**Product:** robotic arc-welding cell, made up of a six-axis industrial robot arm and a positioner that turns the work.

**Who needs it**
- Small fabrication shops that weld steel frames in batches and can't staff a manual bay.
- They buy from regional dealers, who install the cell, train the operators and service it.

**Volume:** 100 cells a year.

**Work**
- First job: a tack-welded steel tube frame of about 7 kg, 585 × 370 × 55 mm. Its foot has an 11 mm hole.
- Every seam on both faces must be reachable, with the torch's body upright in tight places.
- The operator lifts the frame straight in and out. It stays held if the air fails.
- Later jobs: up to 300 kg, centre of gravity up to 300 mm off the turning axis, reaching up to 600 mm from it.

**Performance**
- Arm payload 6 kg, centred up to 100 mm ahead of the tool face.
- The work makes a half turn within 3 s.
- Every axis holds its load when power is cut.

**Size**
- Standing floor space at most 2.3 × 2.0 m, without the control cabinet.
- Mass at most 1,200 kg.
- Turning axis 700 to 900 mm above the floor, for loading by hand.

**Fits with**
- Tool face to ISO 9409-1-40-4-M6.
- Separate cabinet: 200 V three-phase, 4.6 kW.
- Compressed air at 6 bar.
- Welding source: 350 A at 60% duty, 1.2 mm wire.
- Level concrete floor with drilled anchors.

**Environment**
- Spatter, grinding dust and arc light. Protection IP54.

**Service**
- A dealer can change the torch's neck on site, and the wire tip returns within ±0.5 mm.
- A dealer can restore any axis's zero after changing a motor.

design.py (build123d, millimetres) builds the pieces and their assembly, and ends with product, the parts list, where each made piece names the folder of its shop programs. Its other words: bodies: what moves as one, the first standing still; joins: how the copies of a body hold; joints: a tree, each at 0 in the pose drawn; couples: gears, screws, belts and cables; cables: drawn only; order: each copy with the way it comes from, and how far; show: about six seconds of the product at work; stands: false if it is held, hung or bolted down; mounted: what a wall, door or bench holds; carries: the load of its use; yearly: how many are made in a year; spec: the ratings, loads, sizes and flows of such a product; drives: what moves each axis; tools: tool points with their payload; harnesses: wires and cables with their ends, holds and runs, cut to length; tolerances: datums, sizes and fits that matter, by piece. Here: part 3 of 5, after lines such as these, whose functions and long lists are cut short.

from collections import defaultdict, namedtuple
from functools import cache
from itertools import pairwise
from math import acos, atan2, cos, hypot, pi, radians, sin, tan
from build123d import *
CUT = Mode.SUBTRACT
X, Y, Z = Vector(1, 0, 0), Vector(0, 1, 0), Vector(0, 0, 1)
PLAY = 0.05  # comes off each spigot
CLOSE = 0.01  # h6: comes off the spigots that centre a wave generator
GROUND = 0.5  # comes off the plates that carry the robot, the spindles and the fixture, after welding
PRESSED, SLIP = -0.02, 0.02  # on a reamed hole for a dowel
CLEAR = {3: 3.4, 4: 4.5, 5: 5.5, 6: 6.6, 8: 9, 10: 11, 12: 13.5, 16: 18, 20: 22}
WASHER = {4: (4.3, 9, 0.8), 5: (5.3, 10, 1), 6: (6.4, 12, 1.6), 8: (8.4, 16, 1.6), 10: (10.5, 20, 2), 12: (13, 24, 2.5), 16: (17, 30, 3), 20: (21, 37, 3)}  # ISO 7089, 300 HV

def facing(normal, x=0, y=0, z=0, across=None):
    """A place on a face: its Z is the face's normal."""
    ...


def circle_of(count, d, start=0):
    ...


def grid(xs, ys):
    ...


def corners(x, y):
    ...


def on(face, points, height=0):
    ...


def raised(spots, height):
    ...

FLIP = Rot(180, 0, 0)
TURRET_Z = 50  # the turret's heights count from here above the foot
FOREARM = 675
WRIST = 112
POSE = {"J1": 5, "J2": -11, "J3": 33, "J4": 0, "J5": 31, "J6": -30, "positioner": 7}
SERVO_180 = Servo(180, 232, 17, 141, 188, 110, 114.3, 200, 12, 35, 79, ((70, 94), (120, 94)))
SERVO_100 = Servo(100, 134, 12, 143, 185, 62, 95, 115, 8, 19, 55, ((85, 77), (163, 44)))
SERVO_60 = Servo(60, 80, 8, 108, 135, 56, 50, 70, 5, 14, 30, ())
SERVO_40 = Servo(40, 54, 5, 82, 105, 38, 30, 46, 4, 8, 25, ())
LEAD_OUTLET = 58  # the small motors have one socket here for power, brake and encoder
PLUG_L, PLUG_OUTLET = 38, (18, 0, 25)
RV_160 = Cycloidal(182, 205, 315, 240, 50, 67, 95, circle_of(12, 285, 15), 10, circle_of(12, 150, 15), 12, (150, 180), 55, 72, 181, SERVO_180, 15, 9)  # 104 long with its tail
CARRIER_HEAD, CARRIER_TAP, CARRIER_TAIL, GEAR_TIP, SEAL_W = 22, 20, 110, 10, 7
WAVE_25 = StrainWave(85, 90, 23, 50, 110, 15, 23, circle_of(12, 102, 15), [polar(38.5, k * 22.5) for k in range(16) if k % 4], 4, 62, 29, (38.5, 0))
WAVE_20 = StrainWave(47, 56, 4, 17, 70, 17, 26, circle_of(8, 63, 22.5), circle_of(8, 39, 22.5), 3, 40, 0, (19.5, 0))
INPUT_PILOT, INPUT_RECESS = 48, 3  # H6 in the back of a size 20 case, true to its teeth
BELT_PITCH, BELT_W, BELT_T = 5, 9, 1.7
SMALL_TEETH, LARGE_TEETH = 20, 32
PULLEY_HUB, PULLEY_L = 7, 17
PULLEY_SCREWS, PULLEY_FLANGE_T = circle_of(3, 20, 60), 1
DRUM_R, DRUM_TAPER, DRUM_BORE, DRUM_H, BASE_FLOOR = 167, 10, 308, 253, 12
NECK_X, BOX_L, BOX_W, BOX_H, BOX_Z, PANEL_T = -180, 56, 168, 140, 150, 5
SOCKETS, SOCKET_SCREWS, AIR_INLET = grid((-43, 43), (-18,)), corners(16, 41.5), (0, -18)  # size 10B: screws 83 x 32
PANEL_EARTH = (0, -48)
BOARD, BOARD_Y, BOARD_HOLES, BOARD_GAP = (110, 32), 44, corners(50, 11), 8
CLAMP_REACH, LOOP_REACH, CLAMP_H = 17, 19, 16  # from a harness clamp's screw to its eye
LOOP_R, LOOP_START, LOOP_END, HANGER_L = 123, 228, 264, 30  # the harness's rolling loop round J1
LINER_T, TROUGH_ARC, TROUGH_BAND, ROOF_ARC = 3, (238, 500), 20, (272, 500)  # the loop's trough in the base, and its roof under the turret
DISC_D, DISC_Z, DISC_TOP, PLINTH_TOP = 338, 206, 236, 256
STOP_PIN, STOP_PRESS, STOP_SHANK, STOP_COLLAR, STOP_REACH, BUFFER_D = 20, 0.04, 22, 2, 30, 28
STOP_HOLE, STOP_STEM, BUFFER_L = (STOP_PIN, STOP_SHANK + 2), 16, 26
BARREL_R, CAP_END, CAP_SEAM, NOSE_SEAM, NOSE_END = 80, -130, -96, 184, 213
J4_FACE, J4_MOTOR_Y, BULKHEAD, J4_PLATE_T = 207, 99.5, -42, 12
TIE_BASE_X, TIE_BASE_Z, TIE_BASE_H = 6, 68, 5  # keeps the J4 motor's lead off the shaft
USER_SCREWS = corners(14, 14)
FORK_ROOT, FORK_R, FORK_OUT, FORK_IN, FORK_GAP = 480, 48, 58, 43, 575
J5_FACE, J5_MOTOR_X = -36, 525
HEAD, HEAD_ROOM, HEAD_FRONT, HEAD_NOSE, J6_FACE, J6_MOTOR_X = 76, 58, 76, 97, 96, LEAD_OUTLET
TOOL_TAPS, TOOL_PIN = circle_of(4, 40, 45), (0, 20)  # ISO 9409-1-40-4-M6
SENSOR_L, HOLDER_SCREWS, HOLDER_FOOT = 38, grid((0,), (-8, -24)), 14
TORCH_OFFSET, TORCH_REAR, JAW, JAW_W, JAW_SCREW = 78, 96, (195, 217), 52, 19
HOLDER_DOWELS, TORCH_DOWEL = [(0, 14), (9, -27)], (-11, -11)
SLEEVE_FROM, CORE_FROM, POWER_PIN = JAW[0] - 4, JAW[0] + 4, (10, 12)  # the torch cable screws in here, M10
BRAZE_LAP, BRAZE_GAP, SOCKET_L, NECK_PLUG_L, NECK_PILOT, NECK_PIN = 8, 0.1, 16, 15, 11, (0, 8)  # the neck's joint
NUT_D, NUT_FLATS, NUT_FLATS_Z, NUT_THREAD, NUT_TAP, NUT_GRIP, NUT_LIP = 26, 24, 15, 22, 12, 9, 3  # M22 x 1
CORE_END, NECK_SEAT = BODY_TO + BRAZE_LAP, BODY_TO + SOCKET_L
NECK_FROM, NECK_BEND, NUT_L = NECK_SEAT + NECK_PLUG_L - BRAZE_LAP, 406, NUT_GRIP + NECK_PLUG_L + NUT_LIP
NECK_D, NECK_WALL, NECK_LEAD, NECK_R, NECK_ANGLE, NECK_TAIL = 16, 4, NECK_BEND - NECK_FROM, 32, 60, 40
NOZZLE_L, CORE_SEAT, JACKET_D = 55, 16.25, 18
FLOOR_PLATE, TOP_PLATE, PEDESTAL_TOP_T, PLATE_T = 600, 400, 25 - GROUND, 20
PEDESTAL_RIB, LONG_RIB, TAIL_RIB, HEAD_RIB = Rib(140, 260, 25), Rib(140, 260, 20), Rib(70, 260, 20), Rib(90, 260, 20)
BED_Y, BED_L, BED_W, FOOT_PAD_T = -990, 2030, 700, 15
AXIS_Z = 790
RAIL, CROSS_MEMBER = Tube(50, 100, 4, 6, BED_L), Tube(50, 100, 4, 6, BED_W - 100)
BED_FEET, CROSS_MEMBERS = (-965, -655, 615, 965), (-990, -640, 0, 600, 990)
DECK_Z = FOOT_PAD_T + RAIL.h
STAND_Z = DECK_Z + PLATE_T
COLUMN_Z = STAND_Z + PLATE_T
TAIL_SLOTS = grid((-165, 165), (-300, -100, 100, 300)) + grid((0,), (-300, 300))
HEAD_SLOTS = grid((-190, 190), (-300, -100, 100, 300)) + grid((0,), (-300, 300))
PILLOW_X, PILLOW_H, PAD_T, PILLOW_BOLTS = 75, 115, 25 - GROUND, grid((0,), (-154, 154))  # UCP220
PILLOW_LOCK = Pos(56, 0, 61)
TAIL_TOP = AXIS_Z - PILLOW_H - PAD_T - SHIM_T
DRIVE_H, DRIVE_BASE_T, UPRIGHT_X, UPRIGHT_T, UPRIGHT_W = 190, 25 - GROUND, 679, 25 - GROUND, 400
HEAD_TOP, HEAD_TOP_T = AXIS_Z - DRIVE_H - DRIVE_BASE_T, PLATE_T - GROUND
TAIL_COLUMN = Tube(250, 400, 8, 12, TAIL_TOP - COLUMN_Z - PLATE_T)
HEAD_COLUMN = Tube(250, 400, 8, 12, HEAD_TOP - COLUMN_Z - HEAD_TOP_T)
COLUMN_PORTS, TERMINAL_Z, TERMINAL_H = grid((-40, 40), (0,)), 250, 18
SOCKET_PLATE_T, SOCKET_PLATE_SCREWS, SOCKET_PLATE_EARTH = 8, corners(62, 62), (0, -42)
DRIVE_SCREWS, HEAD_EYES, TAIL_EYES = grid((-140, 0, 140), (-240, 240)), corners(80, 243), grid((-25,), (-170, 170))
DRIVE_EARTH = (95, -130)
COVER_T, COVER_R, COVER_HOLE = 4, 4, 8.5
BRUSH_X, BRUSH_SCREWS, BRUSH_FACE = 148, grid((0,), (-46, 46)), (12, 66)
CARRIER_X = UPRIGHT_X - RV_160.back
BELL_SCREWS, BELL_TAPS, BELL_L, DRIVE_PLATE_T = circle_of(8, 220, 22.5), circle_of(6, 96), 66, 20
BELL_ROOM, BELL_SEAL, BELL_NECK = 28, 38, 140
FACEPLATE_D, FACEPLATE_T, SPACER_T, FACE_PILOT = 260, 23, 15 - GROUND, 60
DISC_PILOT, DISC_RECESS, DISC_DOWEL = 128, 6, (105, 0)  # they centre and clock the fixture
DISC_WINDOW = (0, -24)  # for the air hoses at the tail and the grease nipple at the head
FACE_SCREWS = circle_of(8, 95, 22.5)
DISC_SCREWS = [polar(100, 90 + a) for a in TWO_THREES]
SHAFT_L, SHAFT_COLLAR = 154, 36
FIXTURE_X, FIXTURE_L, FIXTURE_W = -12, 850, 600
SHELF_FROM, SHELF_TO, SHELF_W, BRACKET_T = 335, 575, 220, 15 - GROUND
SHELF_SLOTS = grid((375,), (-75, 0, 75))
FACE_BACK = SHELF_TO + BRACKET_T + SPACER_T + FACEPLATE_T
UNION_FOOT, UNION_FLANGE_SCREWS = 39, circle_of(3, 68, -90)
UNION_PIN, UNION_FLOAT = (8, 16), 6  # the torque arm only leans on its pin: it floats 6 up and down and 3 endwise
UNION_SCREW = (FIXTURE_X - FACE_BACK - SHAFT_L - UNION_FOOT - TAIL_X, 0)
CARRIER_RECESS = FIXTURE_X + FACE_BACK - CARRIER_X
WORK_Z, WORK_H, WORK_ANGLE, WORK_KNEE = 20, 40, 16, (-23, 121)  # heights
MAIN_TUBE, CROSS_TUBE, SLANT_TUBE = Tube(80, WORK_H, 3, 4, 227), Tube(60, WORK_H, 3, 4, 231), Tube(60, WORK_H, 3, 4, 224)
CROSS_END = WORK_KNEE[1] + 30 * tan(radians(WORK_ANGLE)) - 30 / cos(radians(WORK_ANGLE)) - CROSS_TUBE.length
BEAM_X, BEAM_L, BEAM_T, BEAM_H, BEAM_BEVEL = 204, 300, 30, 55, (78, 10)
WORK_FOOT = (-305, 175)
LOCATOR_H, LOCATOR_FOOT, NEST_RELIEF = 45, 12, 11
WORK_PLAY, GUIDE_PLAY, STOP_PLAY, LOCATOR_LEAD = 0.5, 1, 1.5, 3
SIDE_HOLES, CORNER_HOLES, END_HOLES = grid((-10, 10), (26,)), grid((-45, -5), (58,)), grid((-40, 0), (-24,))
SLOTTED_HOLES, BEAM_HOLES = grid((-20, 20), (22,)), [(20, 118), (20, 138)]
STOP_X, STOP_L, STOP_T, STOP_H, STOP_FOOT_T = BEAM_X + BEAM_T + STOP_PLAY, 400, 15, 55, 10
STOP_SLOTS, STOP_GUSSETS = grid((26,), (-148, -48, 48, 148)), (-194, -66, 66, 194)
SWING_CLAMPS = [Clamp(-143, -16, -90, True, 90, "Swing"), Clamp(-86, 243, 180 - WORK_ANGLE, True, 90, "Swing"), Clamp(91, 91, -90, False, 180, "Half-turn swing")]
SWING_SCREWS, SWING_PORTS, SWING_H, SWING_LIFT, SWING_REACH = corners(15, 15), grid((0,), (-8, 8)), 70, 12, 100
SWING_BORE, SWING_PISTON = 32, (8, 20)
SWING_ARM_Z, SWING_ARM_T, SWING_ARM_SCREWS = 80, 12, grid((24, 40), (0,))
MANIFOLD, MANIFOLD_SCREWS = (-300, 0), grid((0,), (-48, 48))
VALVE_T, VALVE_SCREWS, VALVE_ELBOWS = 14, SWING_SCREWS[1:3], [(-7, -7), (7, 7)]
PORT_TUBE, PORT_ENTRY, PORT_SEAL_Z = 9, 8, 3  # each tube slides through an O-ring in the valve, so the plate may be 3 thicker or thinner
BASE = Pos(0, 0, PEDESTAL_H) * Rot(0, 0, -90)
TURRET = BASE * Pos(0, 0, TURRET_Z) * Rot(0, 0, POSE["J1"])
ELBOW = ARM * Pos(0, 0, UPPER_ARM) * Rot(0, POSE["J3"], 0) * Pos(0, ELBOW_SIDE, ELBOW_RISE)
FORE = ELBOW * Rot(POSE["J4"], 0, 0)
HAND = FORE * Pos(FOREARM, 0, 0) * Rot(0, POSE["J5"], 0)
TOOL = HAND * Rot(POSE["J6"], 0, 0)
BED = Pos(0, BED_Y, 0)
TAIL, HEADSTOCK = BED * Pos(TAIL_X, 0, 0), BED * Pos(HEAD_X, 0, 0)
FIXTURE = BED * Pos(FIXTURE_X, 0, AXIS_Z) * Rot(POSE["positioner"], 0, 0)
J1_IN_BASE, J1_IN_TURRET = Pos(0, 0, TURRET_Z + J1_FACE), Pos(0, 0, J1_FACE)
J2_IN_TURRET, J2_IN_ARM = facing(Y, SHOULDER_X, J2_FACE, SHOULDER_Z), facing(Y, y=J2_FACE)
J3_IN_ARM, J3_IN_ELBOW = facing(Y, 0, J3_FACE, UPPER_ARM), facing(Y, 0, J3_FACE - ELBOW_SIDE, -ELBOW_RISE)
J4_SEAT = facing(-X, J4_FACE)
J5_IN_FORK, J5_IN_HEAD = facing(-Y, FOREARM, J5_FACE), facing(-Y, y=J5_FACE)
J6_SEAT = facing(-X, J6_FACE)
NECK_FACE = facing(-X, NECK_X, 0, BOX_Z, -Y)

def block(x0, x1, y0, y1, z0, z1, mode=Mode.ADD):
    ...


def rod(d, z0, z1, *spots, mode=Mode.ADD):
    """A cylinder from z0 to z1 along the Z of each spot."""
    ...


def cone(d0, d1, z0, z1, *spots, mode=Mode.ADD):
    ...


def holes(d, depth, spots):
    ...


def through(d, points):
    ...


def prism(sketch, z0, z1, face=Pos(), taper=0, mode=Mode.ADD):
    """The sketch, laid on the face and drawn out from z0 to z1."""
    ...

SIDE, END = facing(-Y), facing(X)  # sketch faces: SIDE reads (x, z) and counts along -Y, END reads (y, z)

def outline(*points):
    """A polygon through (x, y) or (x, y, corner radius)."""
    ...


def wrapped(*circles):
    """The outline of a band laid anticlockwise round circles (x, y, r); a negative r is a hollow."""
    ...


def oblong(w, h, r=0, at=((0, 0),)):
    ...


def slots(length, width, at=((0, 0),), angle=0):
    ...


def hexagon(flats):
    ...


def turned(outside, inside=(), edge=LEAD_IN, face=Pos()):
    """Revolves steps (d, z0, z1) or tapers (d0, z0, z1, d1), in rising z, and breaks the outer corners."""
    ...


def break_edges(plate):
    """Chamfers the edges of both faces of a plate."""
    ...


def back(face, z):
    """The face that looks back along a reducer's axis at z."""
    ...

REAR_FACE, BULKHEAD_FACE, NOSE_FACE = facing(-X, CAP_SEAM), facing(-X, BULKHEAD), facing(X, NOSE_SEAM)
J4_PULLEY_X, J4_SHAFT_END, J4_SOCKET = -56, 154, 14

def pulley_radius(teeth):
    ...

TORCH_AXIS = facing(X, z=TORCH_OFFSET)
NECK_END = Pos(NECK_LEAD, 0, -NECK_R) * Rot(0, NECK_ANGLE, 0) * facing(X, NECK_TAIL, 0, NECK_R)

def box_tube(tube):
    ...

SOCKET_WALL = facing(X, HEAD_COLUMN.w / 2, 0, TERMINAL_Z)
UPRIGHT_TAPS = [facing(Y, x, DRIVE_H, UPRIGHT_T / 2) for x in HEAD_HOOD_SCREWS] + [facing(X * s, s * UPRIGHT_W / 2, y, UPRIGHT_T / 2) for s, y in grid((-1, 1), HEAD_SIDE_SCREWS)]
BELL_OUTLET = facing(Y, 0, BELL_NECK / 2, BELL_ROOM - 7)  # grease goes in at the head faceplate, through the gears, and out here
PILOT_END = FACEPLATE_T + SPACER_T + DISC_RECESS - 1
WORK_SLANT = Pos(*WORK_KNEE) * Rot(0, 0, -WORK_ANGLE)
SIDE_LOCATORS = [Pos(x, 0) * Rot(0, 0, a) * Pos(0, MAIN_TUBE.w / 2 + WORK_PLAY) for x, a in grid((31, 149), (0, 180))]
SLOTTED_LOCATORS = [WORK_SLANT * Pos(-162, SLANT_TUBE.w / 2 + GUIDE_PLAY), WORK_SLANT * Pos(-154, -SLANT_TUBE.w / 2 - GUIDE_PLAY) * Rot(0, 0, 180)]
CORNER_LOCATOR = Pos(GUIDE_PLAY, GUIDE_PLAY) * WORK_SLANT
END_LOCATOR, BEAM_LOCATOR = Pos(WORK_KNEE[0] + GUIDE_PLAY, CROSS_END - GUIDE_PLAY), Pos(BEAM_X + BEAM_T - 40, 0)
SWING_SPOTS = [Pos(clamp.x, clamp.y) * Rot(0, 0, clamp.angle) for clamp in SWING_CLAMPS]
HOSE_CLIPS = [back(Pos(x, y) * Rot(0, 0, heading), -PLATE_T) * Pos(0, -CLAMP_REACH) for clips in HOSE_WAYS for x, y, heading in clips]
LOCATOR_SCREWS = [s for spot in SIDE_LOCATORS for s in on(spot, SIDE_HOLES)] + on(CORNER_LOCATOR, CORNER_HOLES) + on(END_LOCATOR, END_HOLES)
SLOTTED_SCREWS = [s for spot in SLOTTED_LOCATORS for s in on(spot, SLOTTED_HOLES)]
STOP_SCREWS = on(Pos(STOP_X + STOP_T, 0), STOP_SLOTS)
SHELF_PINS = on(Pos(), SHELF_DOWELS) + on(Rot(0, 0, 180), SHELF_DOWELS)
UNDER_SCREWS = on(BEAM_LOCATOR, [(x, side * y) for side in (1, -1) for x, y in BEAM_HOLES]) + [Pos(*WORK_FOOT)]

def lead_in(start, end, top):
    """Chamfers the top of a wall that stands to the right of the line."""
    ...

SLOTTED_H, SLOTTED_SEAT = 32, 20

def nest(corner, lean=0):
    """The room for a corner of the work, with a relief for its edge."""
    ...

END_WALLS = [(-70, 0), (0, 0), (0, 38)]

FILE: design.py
def make_end_locator():
    with BuildPart() as locator:
        block(-60, 20, -36, 26, 0, LOCATOR_H)
        block(-60, 20, -36, -12, LOCATOR_FOOT, LOCATOR_H, CUT)
        prism(nest((0, 0)), -LOCATOR_H, -WORK_Z, FLIP, mode=CUT)
        for wall in pairwise(END_WALLS):
            lead_in(*wall, LOCATOR_H)
        through(CLEAR[6], END_HOLES)
    return locator.part


BEAM_NOTCH, BEAM_WALL = (40, 40, 7, [(0, 182)]), BEAM_L / 2 + GUIDE_PLAY


def make_rear_beam_locator():
    with BuildPart() as locator:
        block(0, 39, 100, 180, 0, LOCATOR_H)
        prism(oblong(*BEAM_NOTCH), 0, LOCATOR_H, mode=CUT)
        block(0, 39, 100, BEAM_WALL, WORK_Z, LOCATOR_H, CUT)
        lead_in((39, BEAM_WALL), (0, BEAM_WALL), LOCATOR_H)
        rod(6, 0, 15, *on(Pos(), BEAM_HOLES), mode=CUT)
    return locator.part


def make_front_beam_locator():
    with BuildPart() as locator:
        add(make_rear_beam_locator())
        mirror(about=Plane.XZ, mode=Mode.REPLACE)
    return locator.part


def make_locating_pin():
    with BuildPart() as pin:
        turned([(28, 0, WORK_Z), (10.8, WORK_Z, WORK_Z + 9), (10.8, WORK_Z + 9, WORK_Z + 15, 6)])
        rod(6, 0, 15, mode=CUT)
    return pin.part


def make_stop_wall():
    half = STOP_L / 2
    with BuildPart() as wall:
        prism(outline((-half, 0), (half, 0), (half, STOP_H, 3), (52, STOP_H, 5), (48, 72, 3), (-48, 72, 3), (-52, STOP_H, 5), (-half, STOP_H, 3)), 0, STOP_T)
        break_edges(wall)
    return wall.part


def make_stop_foot():
    with BuildPart() as foot:
        prism(outline((0, -STOP_L / 2), (61, -STOP_L / 2, 4), (61, STOP_L / 2, 4), (0, STOP_L / 2)), 0, STOP_FOOT_T)
        prism(slots(17, CLEAR[8], STOP_SLOTS), 0, STOP_FOOT_T, mode=CUT)
        break_edges(foot)
    return foot.part


def make_clamp_arm():
    with BuildPart() as arm:
        prism(oblong(96, 19, 2, [(SWING_REACH - 38, 0)]), 0, SWING_ARM_T)
        through(6, SWING_ARM_SCREWS)
        through(CLEAR[6], [(SWING_REACH, 0)])
    return arm.part


def make_clamp_pad():
    height = SWING_ARM_Z - WORK_Z - WORK_H
    with BuildPart() as pad:
        turned([(40, -height, 0)], edge=1.5)
        holes(6, 14, [Pos()])
    return pad.part


# ======== Workpiece

CROSS_TUBE_HOLES, SLANT_TUBE_HOLES = [(17, 30), (17, 65), (17, 99), (-14, 47)], [(-10, 213), (0, 85)]


def make_mitred_member(tube, start, end, drilled):
    with BuildPart() as member:
        with BuildPart(mode=Mode.PRIVATE) as stock:
            box_tube(tube._replace(length=tube.length + 40))
        add(Pos(0, 0, -20) * stock.part)
        split(bisect_by=Plane(Rot(0, -start, 0)), keep=Keep.TOP)
        split(bisect_by=Plane(Pos(0, 0, tube.length) * Rot(0, -end, 0)), keep=Keep.BOTTOM)
        holes(9, tube.wall, [facing(Y, x, tube.h / 2, z) for x, z in drilled])
    return member.part


def beam_outline():
    return outline((-BEAM_L / 2, 0), (BEAM_L / 2, 0), (BEAM_L / 2, BEAM_H, 28), (-BEAM_L / 2, BEAM_H, 28))


def make_work_beam():
    length, depth = BEAM_BEVEL
    with BuildPart() as beam:
        prism(beam_outline(), 0, BEAM_T)
        for end in (1, -1):
            prism(outline((end * (BEAM_L / 2 - length), 0), (end * BEAM_L / 2, 0), (end * BEAM_L / 2, depth)), -BEAM_H, 0, SIDE, mode=CUT)
    return beam.part


def make_work_cap():
    with BuildPart() as cap:
        prism(outline((-32, 0), (32, 0), (32, 44, 8), (-32, 44, 8)), 0, PLATE_T)
    return cap.part


WORK_CAP = (WORK_SLANT * Pos(-SLANT_TUBE.length, 0, WORK_Z)).position - X * PLATE_T


def make_work_foot():
    with BuildPart() as foot:
        rod(90, 0, 8)
        block(0, WORK_CAP.X - WORK_FOOT[0], -15, 28, 0, 8)
        through(11, [(0, 0)])
        through(13, circle_of(2, 52, 118))
    return foot.part


# ======== Bought parts

CAP_HEAD = {3: (5.5, 2.5), 4: (7, 3), 5: (8.5, 4), 6: (10, 5), 8: (13, 6), 10: (16, 8), 12: (18, 10), 16: (24, 14), 20: (30, 17)}


def make_cap_screw(d, length):  # ISO 4762
    head, key = CAP_HEAD[d]
    with BuildPart() as screw:
        rod(d, -length, 0)
        rod(head, 0, d)
        prism(hexagon(key), 0.45 * d, d, mode=CUT)
    return screw.part


def make_button_screw():  # ISO 7380 M3 x 6
    with BuildPart() as screw:
        turned([(3, -6, 0), (5.7, 0, 0.25), (5.7, 0.25, 1.65, 2.8)], edge=0)
        prism(hexagon(2), 0.6, 1.65, mode=CUT)
    return screw.part


def make_set_screw(d, length):  # ISO 4026
    with BuildPart() as screw:
        rod(d, -length, 0)
        chamfer(screw.edges().sort_by(Axis.Z)[0], 0.5)
        prism(hexagon(d / 2), -2, 0, mode=CUT)
    return screw.part


def make_dowel(d, length):  # ISO 2338
    with BuildPart() as pin:
        turned([(d, 0, length)], edge=d / 10)
    return pin.part


def make_ring(bore, outside, width):  # a reducer's main bearing, a washer or a buffer
    with BuildPart() as ring:
        turned([(outside, 0, width)], [(bore, 0, width)], 0)
    return ring.part


def make_inner_ring(bore, rim, width):  # with the row of balls
    with BuildPart() as ring:
        turned([(rim, 0, 2), (rim + 4, 2, width - 2), (rim, width - 2, width)], [(bore, 0, width)], 0)
    return ring.part


def make_outer_ring(rim, outside, width):
    rim, lip = rim + 2 * PLAY, 2 - PLAY
    with BuildPart() as ring:
        turned([(outside, 0, width)], [(rim, 0, lip), (rim + 4, lip, width - lip), (rim, width - lip, width)], 0)
    return ring.part


def make_o_ring(bore, cord):
    with BuildPart() as ring:
        Torus((bore + cord) / 2, cord / 2)
    return ring.part


def make_lip_seal(bore, outside):  # DIN 3760 A
    with BuildPart() as seal:
        turned([(outside, 0, SEAL_W)], [(outside - 5, 0, 4), (bore, 4, 5), (bore, 5, SEAL_W, bore + 3)], 0)
    return seal.part


def make_spacer(d, flats, length, stud):
    with BuildPart() as spacer:
        prism(hexagon(flats), 0, length)
        rod(d, -stud, 0)
        holes(d, min(length - 1, 3 * d), [Pos(0, 0, length)])
    return spacer.part


def make_eye_bolt():  # DIN 580 M8
    with BuildPart() as eye:
        rod(8, -13, 0)
        cone(20, 15, 0, 7)
        with Locations(facing(Y, z=19)):
            Torus(14, 4)
    return eye.part


def make_grease_nipple():  # DIN 71412 A M8
    with BuildPart() as nipple:
        turned([(8, -5.5, 0), (4.5, 0, 6), (6.5, 6, 7.5), (6.5, 7.5, 9.5, 4)], edge=0)
        prism(hexagon(9), 0, 3)
    return nipple.part


def make_dust_seal():  # on the base's rim; its lip runs under the turret
    lip = TURRET_Z + DISC_Z - DRUM_H + 0.2
    with BuildPart() as seal:
        turned([(323, 0, 1), (318, 1, lip, 323)], [(DRUM_BORE + 2, 0, 1), (315, 1, lip, 320)], 0)
    return seal.part


def make_nut_boot():  # stretched 3 % over the nut
    with BuildPart() as boot:
        start = NUT_GRIP - SOCKET_L
        turned([(NUT_D + 2, start, NUT_L + 1)], [(NUT_THREAD, start, 0), (NUT_D - 0.8, 0, NUT_L), (JACKET_D, NUT_L, NUT_L + 1)], 0)
    return boot.part


def rotor_steps(motor, gap=0):
    """Shaft, magnets, brake disc and code disc."""
    a, b, c, d = (round(motor.body * share) for share in (0.15, 0.65, 0.78, 0.84))
    steps = [(motor.shaft, 0, a), (motor.frame / 2, a, b), (motor.shaft, b, c), (motor.frame * 0.55, c, d), (motor.shaft, d, motor.body + 8), (motor.cap * 0.6, motor.body + 8, motor.body + 10)]
    grown = lambda k: gap if k % 2 else -gap
    return [(size + 2 * gap, z0 - grown(k) if k else -6, z1 + grown(k)) for k, (size, z0, z1) in enumerate(steps)]


def make_servo(motor):
    half, screws = motor.frame / 2, circle_of(4, motor.circle, 45)
    with BuildPart() as case:
        block(-half, half, -half, half, 0, motor.body)
        rod(motor.corner, 0, motor.body, mode=Mode.INTERSECT)
        room = 2 * (half - screws[0][0] + 1.4 * motor.screw)
        prism(oblong(room, room, motor.screw, corners(half, half)), motor.flange, motor.body, mode=CUT)
        turned([(motor.cap, motor.body - 2, motor.length)], edge=1.5)
        turned([(motor.pilot - (CLOSE if motor is SERVO_40 else PLAY), -2.5 - half // 40, 1)])
        for z, foot in motor.sockets:
            block(0, foot - 2, -14, 14, z - 13, z + 13)
            rod(22, foot - 2, foot + 10, facing(X, z=z))
        if motor is SERVO_100:
            block(0, half + 16, -20, 20, 108, 138)  # the brake's terminal cover
        if motor is SERVO_180:  # lifting eyes
            with Locations(*[facing(X, -40, side * (half - 8), motor.body + 2) for side in (1, -1)]):
                Torus(9, 2)
        if not motor.sockets:
            block(0, half + 4, -9, 9, LEAD_OUTLET - 13, LEAD_OUTLET + 13)
        with BuildPart(mode=CUT):
            turned(rotor_steps(motor, 0.5), edge=0)
        rod(motor.screw if motor is SERVO_60 else CLEAR[motor.screw], 0, motor.flange, *on(Pos(), screws), mode=CUT)
    return case.part


def key_size(motor):  # DIN 6885: width, and height over the shaft
    return (10, 3) if motor.shaft > 30 else (6, 2.5)


def shaft_tap(motor):
    return (6, 18) if motor.sockets else (3, 9)


def make_rotor(motor):
    with BuildPart() as rotor:
        turned(rotor_steps(motor), edge=0)
        turned([(motor.shaft - (CLOSE if motor is SERVO_40 else PLAY), -motor.reach, -5)])
        if motor.sockets:
            width, height = key_size(motor)
            block(0, motor.shaft / 2 + height, -width / 2, width / 2, 3 - motor.reach, -12)
        else:
            block(motor.shaft / 2 - 1, motor.shaft, -motor.shaft, motor.shaft, -motor.reach, -6, CUT)
        holes(*shaft_tap(motor), [facing(-Z, z=-motor.reach)])
    return rotor.part


def make_motor_plug():
    with BuildPart() as plug:
        turned([(28, 0, 12), (31, 12, PLUG_L)], edge=1)
        rod(16, 0, PLUG_OUTLET[0], facing(X, z=PLUG_OUTLET[2]))
        rod(22, 0, 10, mode=CUT)
    return plug.part


def main_bearings(rv):
    return CARRIER_HEAD, rv.length - 13


def o_ring_groove(bore, z0, z1):
    with BuildPart(mode=Mode.PRIVATE) as groove:
        turned([(bore + 5, z0, z1)], [(bore - 0.6, z0, z1)], 0)
    add(groove.part, mode=CUT)


def case_o_ring(rv):
    """Its bore, and the face on which the grease chamber is shut: the flange in the robot, the case's end in the positioner."""
    return (194, rv.length) if rv is RV_160 else (rv.spigot + 4, rv.back)


def make_reducer_case(rv):
    bore, face = case_o_ring(rv)
    with BuildPart() as case:
        turned([(rv.nose, rv.nose_from, rv.front), (rv.flange, rv.front, rv.back), (rv.spigot - PLAY, rv.back, rv.length)],
               [(rv.carrier + 1, rv.nose_from, CARRIER_HEAD + 0.5), (rv.bearing[1], CARRIER_HEAD + 0.5, rv.length)], 0.4)
        through(CLEAR[rv.screw], rv.bolts)
        o_ring_groove(bore, face - 1.6, face)
        if rv is RV_160:
            holes(8, 18, on(Pos(), BELL_SCREWS, rv.length))
    return case.part


def make_reducer_carrier(rv):
    with BuildPart() as carrier:
        turned([(rv.carrier - PLAY, 0, CARRIER_HEAD), (rv.bearing[0] - PLAY, CARRIER_HEAD, rv.length - 1)], [(rv.sleeve + 2, 0, rv.length - 1)])
        if rv.tail:
            turned([(CARRIER_TAIL, rv.length - 2, rv.length + rv.tail)], [(rv.sleeve + 4, rv.length - 2, rv.length + rv.tail)])
        holes(rv.tap, CARRIER_TAP, on(FLIP, rv.taps))
        o_ring_groove(rv.sleeve + 14, 0, 1.6)
    return carrier.part


def make_input_gear(rv):
    motor = rv.motor
    seat, (width, height) = rv.motor_z - motor.reach, key_size(motor)
    with BuildPart() as gear:
        turned([(rv.sleeve, GEAR_TIP, 22), (rv.sleeve - 10, 22, seat - 6), (rv.sleeve, seat - 6, rv.motor_z - 8)], [(CLEAR[6], GEAR_TIP, seat), (motor.shaft, seat, rv.motor_z - 8)])
        block(0, motor.shaft / 2 + height + 0.3, -width / 2, width / 2, seat, rv.motor_z, CUT)
    return gear.part


def make_wave_case(unit):
    steps = sorted([(unit.pilot - PLAY, unit.pilot_from, unit.pilot_to), (unit.flange - PLAY, unit.front, unit.back)], key=lambda s: s[1])
    with BuildPart() as case:
        turned(steps, [(unit.output + 0.1, steps[0][1], unit.front + 1), (unit.cup + 0.1, unit.front + 1, steps[1][2])], 0.3)
        through(CLEAR[unit.screw], unit.bolts)
        if unit is WAVE_20:
            holes(INPUT_PILOT, INPUT_RECESS + 0.5, [Pos(0, 0, unit.back)])
    return case.part


def make_wave_output(unit):
    end = max(unit.back - INPUT_RECESS, unit.pilot_to) - 1
    with BuildPart() as output:
        turned([(unit.output - PLAY, 0, unit.front + 0.9), (unit.cup, unit.front + 0.9, end)], [(unit.bore, 0, 4), (unit.cup - 11, 4, end)], 0.3)
        holes(unit.screw, 2.5 * unit.screw, on(FLIP, unit.taps))
        holes(4 + PRESSED, 9, [facing(-Z, *unit.dowel)])
    return output.part


def make_j4_wave_generator():
    end = J4_FACE - J4_SHAFT_END + J4_SOCKET
    with BuildPart() as cam:
        turned([(38, 6, 34), (WAVE_25.cup - 12, 34, 48), (38 - PLAY, 48, end)], [(WAVE_25.bore, 6, end)])
        block(18, 20, -10, 10, end - J4_SOCKET, end, CUT)
    return cam.part


def make_j5_wave_generator():
    with BuildPart() as cam:
        turned([(8, 4.1, 10), (WAVE_20.cup - 12, 10, 18), (10, 18, 18.9), (8 - PLAY, 18.9, 47)])
        block(3, 5, -5, 5, 28, 47, CUT)
    return cam.part


def make_j5_input_bearing():
    with BuildPart() as bearing:
        pilot = WAVE_20.back - INPUT_RECESS
        turned([(22, 19, pilot), (INPUT_PILOT, pilot, WAVE_20.back), (52, WAVE_20.back, 27.2)], [(8, 19, 27.2)], 0)
    return bearing.part


def make_j6_wave_generator():  # with its Oldham hub, which takes up 0.04 of offset
    seat = J6_FACE - J6_MOTOR_X - SERVO_40.reach
    with BuildPart() as cam:
        turned([(WAVE_20.cup - 12, seat - 4, 25)], [(CLEAR[3], seat - 4, seat), (SERVO_40.shaft, seat, 25)], 0)
        block(SERVO_40.shaft / 2 - 1, 5, -4, 4, seat, 25)
    return cam.part


def make_belt(centres, teeth):
    pulleys = [(0, 0, pulley_radius(teeth)), (centres, 0, pulley_radius(SMALL_TEETH))]
    with BuildPart() as belt:
        prism(wrapped(*[(x, y, r + BELT_T) for x, y, r in pulleys]), 0, BELT_W)
        prism(wrapped(*pulleys), 0, BELT_W, mode=CUT)
    return belt.part


def make_bulkhead_housing():
    with BuildPart() as housing:
        prism(oblong(43, 93, 4), 0, 4)
        prism(oblong(40, 73, 4), 4, 29)
        rod(5, -25, 25, *[facing(X, 0, y, 16) for y in (-25, 25)])
        prism(oblong(34, 64, 2), 0, 29, mode=CUT)
        through(CLEAR[4], SOCKET_SCREWS)
    return housing.part


def make_locking_clip():
    with BuildPart() as clip:
        prism(oblong(50, 26, 4, [(0, 29)]), 9, 48)
        prism(oblong(40, 30, 1, [(0, 24)]), 9, 48, mode=CUT)
        block(-25, 25, 34, 45, 9, 30, CUT)
        prism(oblong(8, 14, 3, [(41, 31)]), -29, 29, END)  # the grip
        prism(slots(25, 5, grid((15,), (16, 41))), -25, 25, END, mode=CUT)
    return clip.part


def make_socket_insert():
    with BuildPart() as insert:
        prism(oblong(34, 64, 2), 0, 26)
    return insert.part


def make_plug_hood():
    with BuildPart() as hood:
        prism(oblong(34, 64, 2), -3, 0)
        prism(oblong(40, 73, 4), 0, 22)
        rod(5, -25, 25, *[facing(X, 0, y, 12) for y in (-25, 25)])
        prism(oblong(43, 73, 4), 22, 79)
        turned([(41, 78, 94)], [(24, 78, 94)])
    return hood.part


def make_panel_part(neck, head, height, wall):
    """A coupling or socket with a threaded neck through a wall."""
    with BuildPart() as part:
        rod(neck, -wall, 0)
        prism(hexagon(head + 4), 0, 5)
        turned([(head, 4, height)], [(head - 8, 4, height)], 1)
    return part.part


def make_user_socket():
    with BuildPart() as socket:
        prism(oblong(36, 36, 3), 0, 3)
        turned([(21, -6, 0), (26, 0, 14)], [(0, -6, 6), (20, 6, 14)])
        holes(2, 4, on(Pos(), circle_of(4, 10), 6))
        through(CLEAR[3], USER_SCREWS)
    return socket.part


def make_grommet(bore, hole, wall):
    with BuildPart() as grommet:
        turned([(hole, -wall, 0), (hole + 4, 0, 3)], [(bore, -wall, 3)])
    return grommet.part


def make_harness_clamp(bore, reach, height, screw):
    with BuildPart() as clamp:
        block(-screw - 1, screw + 1, -screw - 1, reach, 0, 3)
        block(-screw - 1, screw + 1, reach - 3, reach + 3, 0, height)
        rod(bore + 4, -screw - 1, screw + 1, facing(X, 0, reach, height))
        rod(bore, -screw - 1, screw + 1, facing(X, 0, reach, height), mode=CUT)
        holes(CLEAR[screw], 3, [Pos(0, 0, 3)])
    return clamp.part


def make_tie_base():  # its adhesive pad takes the curve of the barrel's roof
    with BuildPart() as base:
        block(-6, 6, -6, 6, TIE_BASE_Z, BARREL_R)
        block(-6, 6, -2, 2, TIE_BASE_Z + 1.2, TIE_BASE_Z + 3, CUT)
        rod(2 * (TIE_BASE_Z + TIE_BASE_H), -6, 6, END, mode=Mode.INTERSECT)
    return base.part


def make_snap_clamp(bore, reach):  # its upper half is a lid that snaps shut over the harness
    with BuildPart() as clamp:
        add(make_harness_clamp(bore, reach, CLAMP_H, 6))
        rod(3, -7, 7, facing(X, 0, reach + bore / 2 + 2, CLAMP_H))
        block(-4, 4, reach - bore / 2 - 3, reach - bore / 2 - 0.5, CLAMP_H - 3, CLAMP_H + 3)
    return clamp.part


def make_collision_sensor():
    with BuildPart() as sensor:
        turned([(25 - PLAY, -4, 0), (58, 0, 12), (70, 12, SENSOR_L)], edge=1)
        rod(6 - PLAY, -5, 0, Pos(*TOOL_PIN))
        through(CLEAR[6], TOOL_TAPS)
        holes(11, SENSOR_L - 8, on(Pos(), TOOL_TAPS, SENSOR_L))
        holes(6, 14, on(Pos(), HOLDER_SCREWS, SENSOR_L))
        centring, clocking = map(Vector, HOLDER_DOWELS)
        holes(4 + SLIP, 9, [Pos(centring + Z * SENSOR_L)])
        prism(slots(5, 4 + SLIP, [clocking], X.get_angle(centring - clocking)), SENSOR_L - 9, SENSOR_L, mode=CUT)
    return sensor.part


def make_torch_cable():
    """Its last length, lying straight. It bends from 30 behind the jaw, which leaves 118 in which to pass a fork cover, on a radius of 300."""
    tip = CORE_FROM + POWER_PIN[1]
    with BuildPart() as cable:
        turned([(22, TORCH_REAR, SLEEVE_FROM), (NECK_D, SLEEVE_FROM, CORE_FROM), (POWER_PIN[0], CORE_FROM, tip)], [(6, TORCH_REAR, tip)])
    return cable.part


def make_gas_diffuser():
    with BuildPart() as diffuser:
        turned([(21, -10, 4), (16, 4, 14), (11, 14, 30)], [(NECK_D, -10, 0), (6.5, 0, 22), (6, 22, 30)], 0.4)
        rod(2, -6, 6, facing(X, z=18), facing(Y, z=18), mode=CUT)
    return diffuser.part


def make_contact_tip():
    with BuildPart() as tip:
        turned([(6, 23, 30), (8, 30, 44), (8, 44, NOZZLE_L - 2, 5)], [(1.3, 23, NOZZLE_L - 2)], 0)
    return tip.part


def make_gas_nozzle():
    with BuildPart() as nozzle:
        turned([(21, 4, 42), (21, 42, NOZZLE_L, 17)], [(16, 4, 14), (17, 14, 42), (17, 42, NOZZLE_L, 13)], 0)
    return nozzle.part


def make_pillow_block():  # UCP220, about the shaft's centre
    with BuildPart() as housing:
        with BuildSketch():
            with BuildLine():
                Polyline((-50, 110), (-50, 100), (-36, 90), (-36, 66), (36, 66), (36, 90), (50, 100), (50, 110))
                ThreePointArc((50, 110), (0, 120), (-50, 110))
            make_face()
        revolve(axis=Axis.X)
        block(-60, 60, -130, 130, -130, -PILLOW_H, CUT)
        prism(oblong(108, 388, 4), -PILLOW_H, -PILLOW_H + 34)
        prism(oblong(66, 370, 3), -PILLOW_H, -PILLOW_H + 40)
        prism(slots(34, 25, PILLOW_BOLTS, 90), -PILLOW_H, 0, mode=CUT)
        rod(8, 115, 130, Rot(-42, 0, 0))  # grease nipple
    return housing.part


def make_pillow_insert():
    with BuildPart() as ring:
        turned([(122, -42, -25), (131.9, -25, 25), (122, 25, 64)], [(100, -42, 64)], 1, END)
        holes(10, 12, [PILLOW_LOCK])
    return ring.part


def make_brush_holder():
    with BuildPart() as holder:
        block(-9, 9, -54, 54, 0, 5)
        block(-9, 9, -37, 37, 5, 74)
        prism(oblong(*(side + 2 * PLAY for side in BRUSH_FACE)), 10, 74, mode=CUT)
        through(CLEAR[6], BRUSH_SCREWS)
    return holder.part


def make_earth_brush():
    with BuildPart() as brush:
        rod(10, 10, 40)  # its spring
        prism(oblong(*BRUSH_FACE), 40, 95)
        rod(122, -7, 7, facing(X, z=AXIS_Z - TAIL_TOP), mode=CUT)
    return brush.part


def make_union_rotor():
    with BuildPart() as rotor:
        turned([(45 - 3 * PLAY, -20, 0), (80, 0, 4), (24, 4, 8), (32, 8, 15), (24, 15, 30)])
        through(CLEAR[5], UNION_FLANGE_SCREWS)
    return rotor.part


def make_union_housing():
    foot = TAIL_TOP + UNION_FLOAT - AXIS_Z
    with BuildPart() as housing:
        turned([(46, 4.5, 34)], [(24.1, 4.5, 8), (32.1, 8, 15.1), (24.1, 15.1, 30.1), (0, 30.1, 34)])
        block(-8, 8, foot, -20, 12, 15)  # the torque arm, forked at its end
        block(-8, 8, foot, foot + 3, 12, UNION_FOOT + 8)
        prism(slots(20, UNION_PIN[0] + 1, angle=90), 0, 3, facing(Y, 0, foot, UNION_FOOT + 3), mode=CUT)
    return housing.part


def make_shoulder_screw(d, length):  # ISO 7379
    with BuildPart() as screw:
        turned([(d - 2, -11, 0), (d, 0, length), (d + 5, length, length + 5.5)], edge=0.2)
        prism(hexagon(d / 2), length + 2.2, length + 5.5, mode=CUT)
    return screw.part


def make_air_manifold():
    with BuildPart() as manifold:
        prism(oblong(30, 112, 3), 0, 22)
        through(CLEAR[6], MANIFOLD_SCREWS)
    return manifold.part


def make_lock_valve():  # seals round a cylinder's port tubes; it lets air out of one side only while the other is fed
    with BuildPart() as valve:
        prism(oblong(40, 40, 4), 0, VALVE_T)
        rod(12, VALVE_T, VALVE_T + 13, *on(Pos(), VALVE_ELBOWS))
        through(CLEAR[5], VALVE_SCREWS)
        ports = on(Pos(), SWING_PORTS)
        rod(PORT_TUBE + 0.2, 0, PORT_ENTRY + 3, *ports, mode=CUT)
        rod(PORT_TUBE + 2.4, PORT_SEAL_Z - 1, PORT_SEAL_Z + 1, *ports, mode=CUT)
    return valve.part


def make_swing_cylinder():
    with BuildPart() as body:
        prism(oblong(40, 40, 4), 0, SWING_H - 6)
        turned([(22, SWING_H - 7, SWING_H)])
        rod(14.1, 6, SWING_H, mode=CUT)
        rod(SWING_BORE + 2 * PLAY, 6, SWING_PISTON[1] + SWING_LIFT, mode=CUT)
        rod(PORT_TUBE, -PLATE_T - PORT_ENTRY, 0, *on(Pos(), SWING_PORTS))
        chamfer(body.edges().group_by(Axis.Z)[0], 0.8)
        through(CLEAR[5], SWING_SCREWS)
    return body.part


def make_swing_rod():
    top = SWING_ARM_Z + SWING_ARM_T
    with BuildPart() as piston:
        rod(SWING_BORE, *SWING_PISTON)
        rod(14, SWING_PISTON[1], top)
        prism(oblong(62, 19, 3, [(17, 0)]), top, top + 12)
        prism(hexagon(17), top + 12, top + 21)
        turned([(12, top + 20, top + 25)], edge=1)
        through(CLEAR[6], SWING_ARM_SCREWS)
        holes(10.5, 6, on(Pos(), SWING_ARM_SCREWS, top + 12))
    return piston.part


# ======== Where each copy stands, in the order of assembly

places, bodies, joins, screw_sizes = defaultdict(list), defaultdict(list), [], set()


def point(frame, *xyz):
    return [round(v, 3) for v in (frame * Pos(*xyz)).position]


def way(frame, direction=Z):
    return [round(v, 6) for v in (frame * Pos(direction)).position - frame.position]


def put(piece, body, *spots, along=Z, travel=80, **joined):
    """Sets copies of a piece on a body. They come in from the first spot's direction `along`; `joined` names what each is welded, pressed or glued to."""
    names = [f"{piece}-{len(places[piece]) + k + 1}" for k in range(len(spots))]
    places[piece] += spots
    bodies[body] += names
    for kind, others in joined.items():
        joins.extend([name, other, kind] for name in names for other in ([others] if isinstance(others, str) else others))
    return {"put": names, "from": way(spots[0], along), "travel": travel}


def each(piece, body, spots, **how):
    return [put(piece, body, spot, **how) for spot in spots]


def screws(d, length, body, spots):
    screw_sizes.add((d, length))
    return put(f"Screw M{d}x{length}", body, *spots, travel=length + 1)


def washed(d, length, body, spots):
    """Screws on washers: over slots, on plastics, and where a head would sink into aluminium."""
    return [put(f"Washer M{d}", body, *spots, travel=10), screws(d, length, body, raised(spots, WASHER[d][2]))]


def tucked(d, length, body, spots):
    """Screws under an overhang: each is brought in from the side, away from the middle of the pattern."""
    middle = sum((spot.position for spot in spots), Vector()) / len(spots)
    outward = lambda spot: (spot.position - middle).project_to_plane(Plane((0, 0, 0), z_dir=way(spot))).normalized()
    return [moved(screws(d, length, body, [spot]), Pos(), Vector(way(spot)) * (length + 0.8 * d), outward(spot) * 150) for spot in spots]


def together(*steps):
    return {**steps[0], "put": [name for step in steps for name in step["put"]]}


def moved(step, frame, *moves):
    """The step, with several straight moves from its place outward."""
    return {"put": step["put"], "path": [way(frame, move) for move in moves]}


def threaded(step, over):
    return {"put": step["put"], "along": over}


def group(name, steps, frame=Pos(), along=Z, travel=300):
    return [{"group": name, "steps": steps}, {"put": ["@" + name], "from": way(frame, along), "travel": travel}]


def last(piece):
    return f"{piece}-{len(places[piece])}"


def ribs(piece, rib, frame, reach, spacing, angles, plate, column):
    spots = [frame * Rot(0, 0, a) * facing(-Y, reach, y + rib.thickness / 2) for a, y in grid(angles, (-spacing, spacing))]
    return each(piece, "ground", spots, along=X, weld=[plate, column])


def stand(name, frame, column, rib, turn, *more):
    foot, welded = frame * Pos(0, 0, COLUMN_Z), (f"{name} base-1", f"{name} column-1")
    return group(f"{name} stand", [
        put(f"{name} base", "ground", frame * Pos(0, 0, STAND_Z)),
        put(f"{name} column", "ground", foot * Rot(0, 0, turn), weld=welded[0]),
        *ribs(f"{name} long rib", LONG_RIB, foot, column.h / 2, 100, (90, 270), *welded),
        *ribs(f"{name} rib", rib, foot, column.w / 2, 165, (0, 180), *welded),
        put(f"{name} top", "ground", foot * Pos(0, 0, column.length), weld=welded[1]),
        *more])


def reducer(name, rv, seat, carrier, case_body, carrier_body, length):
    """A cycloidal unit with its seals and screws, fitted from the output side."""
    heads, at_end = on(back(seat, rv.front), rv.bolts), rv is RV_160
    ring = put(f"{name} case O-ring", case_body, seat * Pos(0, 0, case_o_ring(rv)[1] - 0.8), along=Z if at_end else -Z)
    unit = together(put(f"{name} reducer case", case_body, seat, along=-Z, travel=120), put(f"{name} reducer carrier", carrier_body, carrier),
                    put(f"{name} reducer bearing", case_body, *[seat * Pos(0, 0, z) for z in main_bearings(rv)]))
    fitted = [unit, *washed(rv.screw, length, case_body, heads), ring] if at_end else [ring, unit, screws(rv.screw, length, case_body, heads)]
    return [*fitted, put(f"{name} carrier O-ring", carrier_body, seat * Pos(0, 0, 0.8), along=-Z)]


def servo(name, flange, body, rotor, travel=80):
    return together(put(f"{name} motor", body, flange, travel=travel), put(f"{name} rotor", rotor, flange))


def geared_motor(name, axis, rv, seat, body, gear_screw, screw, outlets, moves=(Z * 300,)):
    """A motor with its input gear, screws and angled plugs."""
    motor, flange, rotor = rv.motor, seat * Pos(0, 0, rv.motor_z), f"{axis} rotor"
    built, fitted = group(f"{axis} motor", [servo(name, flange, body, rotor), put(f"{name} input gear", rotor, seat, along=-Z), screws(6, gear_screw, rotor, [back(seat, GEAR_TIP)])])
    return [built, moved(fitted, seat, *moves),
            screws(motor.screw, screw, body, on(flange, circle_of(4, motor.circle, 45), motor.flange)),
            *each("Motor plug", body, [flange * facing(X, foot, 0, z) * Rot(0, 0, angle) for (z, foot), angle in zip(motor.sockets, outlets)], travel=15)]


def pulley(name, body, spot, flat, screw):
    return [put(name, body, spot, travel=40), moved(put(f"Set screw M4x{screw}", body, spot * facing(X, flat + screw, 0, PULLEY_HUB / 2)), spot, X * 18, Z * 80)]


def belt(name, body, spot, rotor, motor_pulley):
    """The endless belt slides onto both pulleys; the flange then shuts it in."""
    return [put(name, body, spot * Pos(0, 0, (PULLEY_HUB + PULLEY_L - BELT_W) / 2), travel=40),
            put("Pulley flange", rotor, motor_pulley * Pos(0, 0, PULLEY_L), travel=30),
            put("Button screw M3x6", rotor, *on(motor_pulley, PULLEY_SCREWS, PULLEY_L + PULLEY_FLANGE_T), travel=10)]


def harness_clamp(body, spot, piece="Harness clamp", screw=6):
    return [put(piece, body, spot, travel=30), screws(screw, screw + 6, body, raised([spot], 3))]


def stop_pins(body, spots, casting):
    return [step for spot in spots for step in (
        put("Stop pin", body, spot, travel=40, press=casting),
        put("Stop buffer", body, spot * Pos(0, 0, STOP_REACH - BUFFER_L), travel=40, glue=last("Stop pin")))]


def fixture_seat(face, faceplate):
    """The dowel and the spacer on a faceplate."""
    return [put("Dowel 10x40", "fixture", face * Pos(*DISC_DOWEL, 4), press=faceplate), put("Spacer disc", "fixture", face * Pos(0, 0, FACEPLATE_T), travel=40)]


def disc_screws(face):
    return tucked(12, 40, "fixture", on(face, DISC_SCREWS, FACEPLATE_T + SPACER_T + BRACKET_T - 8))


def lowered(steps, *moves):
    """A group that comes in by several straight moves."""
    built, fitted = steps
    return [built, moved(fitted, Pos(), *moves)]


def earth_stud(spot, length=12, *moves):
    """The washer's teeth cut through the paint; the wire's ring lies between washer and head."""
    steps = [put("Earth lock washer", "ground", spot, travel=20), screws(6, length, "ground", raised([spot], 1.5))]
    return [moved(step, spot, *moves) if moves else step for step in steps]


def bracket(frame, name):
    disc, seat = frame * facing(-X, SHELF_TO + BRACKET_T, across=-Y), frame * Pos(0, 0, -GROUND)
    return [*group(name, [
        put("Bracket disc", "fixture", disc),
        put("Bracket shelf", "fixture", seat, along=-X, weld=last("Bracket disc")),
        *each("Bracket gusset", "fixture", [seat * facing(Y, SHELF_TO, y - 5, PLATE_T, -X) for y in (-95, 95)], along=Y, weld=[last("Bracket disc"), last("Bracket shelf")]),
        *each("Bracket stiffener", "fixture", [seat * facing(-Y, SHELF_TO, y + 5, 0, -X) for y in (-100, 100)], along=Y, weld=[last("Bracket disc"), last("Bracket shelf")])], frame),
        *washed(12, 40, "fixture", on(seat, SHELF_SLOTS, PLATE_T))]

def swing_clamp(number):
    clamp, spot, body = SWING_CLAMPS[number - 1], FIXTURE * SWING_SPOTS[number - 1], f"clamp {number}"
    lifted = spot * Pos(0, 0, SWING_LIFT * clamp.is_open)
    arm, valve = lifted * Pos(0, 0, SWING_ARM_Z), back(spot, -PLATE_T)
    return [*group(body, [
        together(put(f"{clamp.kind} cylinder", "fixture", spot), put(f"{clamp.kind} rod", body, lifted)),
        put("Clamp arm", body, arm, along=X),
        screws(6, 16, body, on(arm, SWING_ARM_SCREWS, SWING_ARM_T + 6)),
        put("Clamp pad", body, arm * Pos(SWING_REACH, 0), along=-Z),
        screws(6, 20, body, [arm * Pos(SWING_REACH, 0, SWING_ARM_T)])], spot, travel=150),
        screws(5, 75, "fixture", on(spot, SWING_SCREWS, SWING_H - 6)),
        *group(f"valve {number}", [put("Lock valve", "fixture", valve), put("Port O-ring", "fixture", *on(valve, SWING_PORTS, PORT_SEAL_Z), along=-Z, travel=10)], valve, travel=40),
        screws(5, 20, "fixture", on(valve, VALVE_SCREWS, VALVE_T))]


J1, J2, J3 = TURRET * J1_IN_TURRET, TURRET * J2_IN_TURRET, ELBOW * J3_IN_ELBOW
J4, J5, J6 = ELBOW * J4_SEAT, FORE * J5_IN_FORK, HAND * J6_SEAT
LOOP_ROOF = TURRET * Pos(0, 0, DISC_Z - HANGER_L - LINER_T)
BOX = BASE * NECK_FACE
PANEL = BOX * Pos(0, 0, BOX_L)
BOARD_BACK = PANEL * Pos(0, BOARD_Y) * FLIP
J4_PLATE, J4_MOTOR = ELBOW * BULKHEAD_FACE, ELBOW * facing(X, BULKHEAD, J4_MOTOR_Y, across=-Y)
J4_PULLEY = ELBOW * facing(-X, J4_PULLEY_X)
J4_MOTOR_PULLEY = J4_PULLEY * Pos(J4_MOTOR_Y, 0) * Rot(0, 0, 180)
J5_MOTOR, J6_MOTOR = FORE * facing(Y, J5_MOTOR_X, -FORK_OUT, across=-X), HAND * facing(-X, J6_MOTOR_X)
J5_PULLEY = FORE * facing(-Y, FOREARM, -FORK_OUT - 6, across=-X)
J5_MOTOR_PULLEY = J5_PULLEY * Pos(FOREARM - J5_MOTOR_X, 0)
TOOL_FACE = TOOL * facing(X, WRIST)
NECK = TOOL * Pos(NECK_FROM, 0, TORCH_OFFSET)
NECK_JOINT = TOOL * TORCH_AXIS * Pos(0, 0, NECK_SEAT)
TIP = NECK * NECK_END
DRIVE = BED * facing(X, CARRIER_X, 0, AXIS_Z)
UPRIGHT = BED * facing(X, UPRIGHT_X, 0, AXIS_Z)
TAIL_PLATE, DRIVE_BASE = TAIL * Pos(0, 0, TAIL_TOP), HEADSTOCK * Pos(0, 0, HEAD_TOP)
PILLOW, BRUSH = TAIL * Pos(PILLOW_X, 0, AXIS_Z), TAIL_PLATE * Pos(BRUSH_X, 0)
PILLOW_RING = PILLOW * Rot(POSE["positioner"], 0, 0)
DRIVE_STUD = DRIVE_BASE * Pos(*DRIVE_EARTH, DRIVE_BASE_T)
ENDS = [FIXTURE, FIXTURE * Rot(0, 0, 180)]
HEAD_FACEPLATE, TAIL_FACEPLATE = (end * facing(-X, FACE_BACK, across=-Y) for end in ENDS)
BELL = DRIVE * Pos(0, 0, RV_160.length)
UNION = BED * facing(-X, FIXTURE_X - FACE_BACK - SHAFT_L, 0, AXIS_Z, -Y)
TAIL_WALL = TAIL * facing(-X, -TAIL_COLUMN.w / 2, 0, COLUMN_Z + TERMINAL_Z, -Y)
TERMINAL = TAIL * facing(X, TAIL_COLUMN.w / 2, 0, COLUMN_Z + TERMINAL_Z)
SOCKET_PLATE = HEADSTOCK * Pos(0, 0, COLUMN_Z) * SOCKET_WALL
PLATE_STUD, PANEL_STUD = SOCKET_PLATE * Pos(*SOCKET_PLATE_EARTH) * FLIP, PANEL * Pos(*PANEL_EARTH) * FLIP
HEAD_COVER = BED * facing(-Y, UPRIGHT_X, 0, AXIS_Z)
COVER_SCREWS = [UPRIGHT * spot * Pos(0, 0, COVER_T) for spot in UPRIGHT_TAPS]

# Steel is joined by MAG fillet welds, the loop's polypropylene by hot gas; the torch's socket and plug are silver-soldered in a jig that sets the neck's aim.
# Cap screws are of class 12.9, and the A356 links are aged to T6.
# Screws and set screws get medium thread lock, except those of the polycarbonate covers and those that carry current or bond to earth.
# The M8 set screws are plugs, and get thread sealant; the faces of the connector box and its panel get flange sealant.
positioner_order = [
    *group("bed", [
        put("Bed rail", "ground", BED * facing(X, -BED_L / 2, (BED_W - RAIL.w) / 2, FOOT_PAD_T + RAIL.h / 2)),
        put("Cross member", "ground", *[BED * facing(-Y, x, CROSS_MEMBER.length / 2, FOOT_PAD_T + RAIL.h / 2) for x in CROSS_MEMBERS], weld=["Bed rail-1", "Bed rail-2"]),
        put("Bed rail", "ground", BED * facing(X, -BED_L / 2, (RAIL.w - BED_W) / 2, FOOT_PAD_T + RAIL.h / 2), along=-X),
        *[put("Bed foot", "ground", *[BED * Pos(x, 0) * Rot(0, 0, angle) * Pos(0, BED_W / 2) for x in BED_FEET], along=-Z, weld=rail) for angle, rail in ((0, "Bed rail-1"), (180, "Bed rail-2"))],
        put("Tail deck", "ground", TAIL * Pos(0, 0, DECK_Z), weld=["Bed rail-1", "Bed rail-2"]),
        put("Head deck", "ground", HEADSTOCK * Pos(0, 0, DECK_Z), weld=["Bed rail-1", "Bed rail-2"])]),
    *stand("Head", HEADSTOCK, HEAD_COLUMN, HEAD_RIB, 0),
    *washed(16, 40, "ground", on(HEADSTOCK, HEAD_SLOTS, COLUMN_Z)),
    *stand("Tail", TAIL, TAIL_COLUMN, TAIL_RIB, 180, put("Bearing pad", "ground", TAIL_PLATE * Pos(PILLOW_X, 0), weld="Tail top-1")),
    *[moved(put("Washer M16", "ground", TAIL * Pos(x, y, COLUMN_Z)), TAIL, Z * 50, Vector(x, y).normalized() * 150) for x, y in TAIL_SLOTS],
    *tucked(16, 40, "ground", on(TAIL, TAIL_SLOTS, COLUMN_Z + WASHER[16][2])),
    put("Air coupling", "ground", *on(TAIL_WALL, COLUMN_PORTS)),
    put("Earth terminal", "ground", TERMINAL),
    screws(10, 16, "ground", raised([TERMINAL], TERMINAL_H + 2)),
    *group("drive", [
        *group("drive housing", [
            put("Drive base", "ground", DRIVE_BASE),
            put("Drive upright", "ground", UPRIGHT, along=Y, weld="Drive base-1"),
            put("Drive gusset", "ground", *[BED * facing(-Y, UPRIGHT_X + UPRIGHT_T, y + PLATE_T / 2, AXIS_Z - DRIVE_H) for y in (-182, 182)], along=X, weld=["Drive base-1", "Drive upright-1"])]),
        *earth_stud(DRIVE_STUD),
        *reducer("Positioner", RV_160, DRIVE, back(HEAD_FACEPLATE, CARRIER_RECESS), "ground", "fixture", 40),
        *group("motor bell", [
            put("Motor bell", "ground", BELL),
            put("Positioner input seal", "ground", BELL * Pos(0, 0, BELL_SEAL - SEAL_W), along=-Z, press="Motor bell-1"),
            put("Set screw M8x8", "ground", BELL * BELL_OUTLET * Pos(0, 0, -0.5), travel=10)], DRIVE),
        screws(8, 25, "ground", on(DRIVE, BELL_SCREWS, RV_160.length + 13)),
        put("Drive motor plate", "ground", DRIVE * Pos(0, 0, RV_160.length + BELL_L)),
        screws(8, 25, "ground", on(DRIVE, BELL_TAPS, RV_160.motor_z - 13)),
        *geared_motor("Positioner", "positioner", RV_160, DRIVE * Rot(0, 0, -90), "ground", 100, 35, (180, 0)),
        put("Head faceplate", "fixture", HEAD_FACEPLATE),
        screws(12, 25, "fixture", on(HEAD_FACEPLATE, RV_160.taps, FACEPLATE_T - 12.5)),
        *fixture_seat(HEAD_FACEPLATE, "Head faceplate-1"),
        put("Eye bolt", "ground", *[spot * Rot(0, 0, 22) for spot in on(DRIVE_BASE, HEAD_EYES, DRIVE_BASE_T)])]),
    screws(16, 30, "ground", on(DRIVE_BASE, DRIVE_SCREWS, DRIVE_BASE_T - 12)),
    *group("socket plate", [
        put("Socket plate", "ground", SOCKET_PLATE),
        *earth_stud(PLATE_STUD, 8),
        put("Stand socket", "ground", *on(SOCKET_PLATE, COLUMN_PORTS, SOCKET_PLATE_T))], SOCKET_PLATE, travel=100),
    put("Earth lock washer", "ground", *on(SOCKET_PLATE, SOCKET_PLATE_SCREWS, SOCKET_PLATE_T), travel=10),  # these bond the stand to the plate
    screws(6, 16, "ground", on(SOCKET_PLATE, SOCKET_PLATE_SCREWS, SOCKET_PLATE_T + 0.7)),
    together(put("Brush holder", "ground", BRUSH), put("Earth brush", "ground", BRUSH)),
    screws(6, 16, "ground", on(BRUSH, BRUSH_SCREWS, 5)),
    put("Bearing shim", "ground", TAIL_PLATE * Pos(PILLOW_X, 0, PAD_T)),
    *lowered(group("fixture", [
        put("Fixture plate", "fixture", FIXTURE),
        put("Dowel 10x30", "fixture", *raised([FIXTURE * spot for spot in SHELF_PINS], -18), press="Fixture plate-1"),
        *bracket(ENDS[0], "head bracket"),
        *bracket(ENDS[1], "tail bracket"),
        *group("tail spindle", [
            put("Stub shaft", "fixture", TAIL_FACEPLATE),
            put("Faceplate", "fixture", TAIL_FACEPLATE),
            screws(12, 25, "fixture", on(TAIL_FACEPLATE, FACE_SCREWS, FACEPLATE_T - 13)),
            *fixture_seat(TAIL_FACEPLATE, "Faceplate-1"),
            together(put("Pillow block", "ground", PILLOW, along=-X, travel=150), put("Pillow block insert", "fixture", PILLOW_RING)),
            put("Set screw M10x12", "fixture", PILLOW_RING * PILLOW_LOCK * Pos(0, 0, -1), travel=20)], along=-X, travel=60),
        *disc_screws(TAIL_FACEPLATE),
        put("Side locator", "fixture", *[FIXTURE * spot for spot in SIDE_LOCATORS]),
        put("Corner locator", "fixture", FIXTURE * CORNER_LOCATOR),
        put("End locator", "fixture", FIXTURE * END_LOCATOR),
        screws(6, 30, "fixture", raised([FIXTURE * spot for spot in LOCATOR_SCREWS], LOCATOR_FOOT)),
        put("Slotted locator", "fixture", *[FIXTURE * spot for spot in SLOTTED_LOCATORS]),
        *washed(8, 35, "fixture", raised([FIXTURE * spot for spot in SLOTTED_SCREWS], SLOTTED_SEAT)),
        put("Rear beam locator", "fixture", FIXTURE * BEAM_LOCATOR),
        put("Front beam locator", "fixture", FIXTURE * BEAM_LOCATOR),
        put("Locating pin", "fixture", FIXTURE * Pos(*WORK_FOOT)),
        screws(6, 30, "fixture", [back(FIXTURE * spot, -PLATE_T) for spot in UNDER_SCREWS]),
        *group("end stop", [
            put("Stop wall", "fixture", FIXTURE * facing(X, STOP_X)),
            put("Stop foot", "fixture", FIXTURE * Pos(STOP_X + STOP_T, 0), along=X, weld="Stop wall-1"),
            put("Stop gusset", "fixture", *[FIXTURE * facing(-Y, STOP_X + STOP_T, y + 5, STOP_FOOT_T) for y in STOP_GUSSETS], along=X, weld=["Stop wall-1", "Stop foot-1"])], FIXTURE),
        *washed(8, 25, "fixture", raised([FIXTURE * spot for spot in STOP_SCREWS], STOP_FOOT_T)),
        together(  # the tacked work lies in the locators until the clamps shut
            put("Work foot", "fixture", FIXTURE * Pos(*WORK_FOOT, WORK_Z)),
            put("Work main tube", "fixture", FIXTURE * facing(X, WORK_KNEE[0], 0, WORK_Z + WORK_H / 2), rests=[f"Side locator-{k}" for k in (1, 2, 3, 4)]),
            put("Work cross tube", "fixture", FIXTURE * facing(Y, WORK_KNEE[0] - CROSS_TUBE.w / 2, CROSS_END, WORK_Z + WORK_H / 2, -X)),
            put("Work slant tube", "fixture", FIXTURE * WORK_SLANT * facing(-X, z=WORK_Z + WORK_H / 2, across=-Y)),
            put("Work beam", "fixture", FIXTURE * facing(X, BEAM_X, 0, WORK_Z)),
            put("Work cap", "fixture", FIXTURE * facing(X, *WORK_CAP))),
        *swing_clamp(1), *swing_clamp(2), *swing_clamp(3),
        put("Air manifold", "fixture", FIXTURE * facing(-Z, *MANIFOLD, -PLATE_T)),
        screws(6, 30, "fixture", on(FIXTURE * facing(-Z, *MANIFOLD, -PLATE_T), MANIFOLD_SCREWS, 22)),
        put("Hose clip", "fixture", *[FIXTURE * spot for spot in HOSE_CLIPS]),
        screws(6, 12, "fixture", raised([FIXTURE * spot for spot in HOSE_CLIPS], 3))]), -X * 10, Z * 400),  # it slides on the shim onto the head's pilot
    *disc_screws(HEAD_FACEPLATE),
    put("Grease nipple", "fixture", HEAD_FACEPLATE * Pos(*DISC_WINDOW, PILOT_END), travel=20),
    *washed(20, 90, "ground", on(PILLOW, PILLOW_BOLTS, 40 - PILLOW_H)),
    together(put("Union housing", "ground", UNION), put("Union rotor", "fixture", back(TAIL_FACEPLATE, -SHAFT_L))),
    screws(5, 12, "fixture", on(back(TAIL_FACEPLATE, -SHAFT_L), UNION_FLANGE_SCREWS, 4)),
    put("Shoulder screw", "ground", TAIL_PLATE * Pos(*UNION_SCREW), travel=25),
    put("Eye bolt", "ground", *on(TAIL_PLATE, TAIL_EYES)),
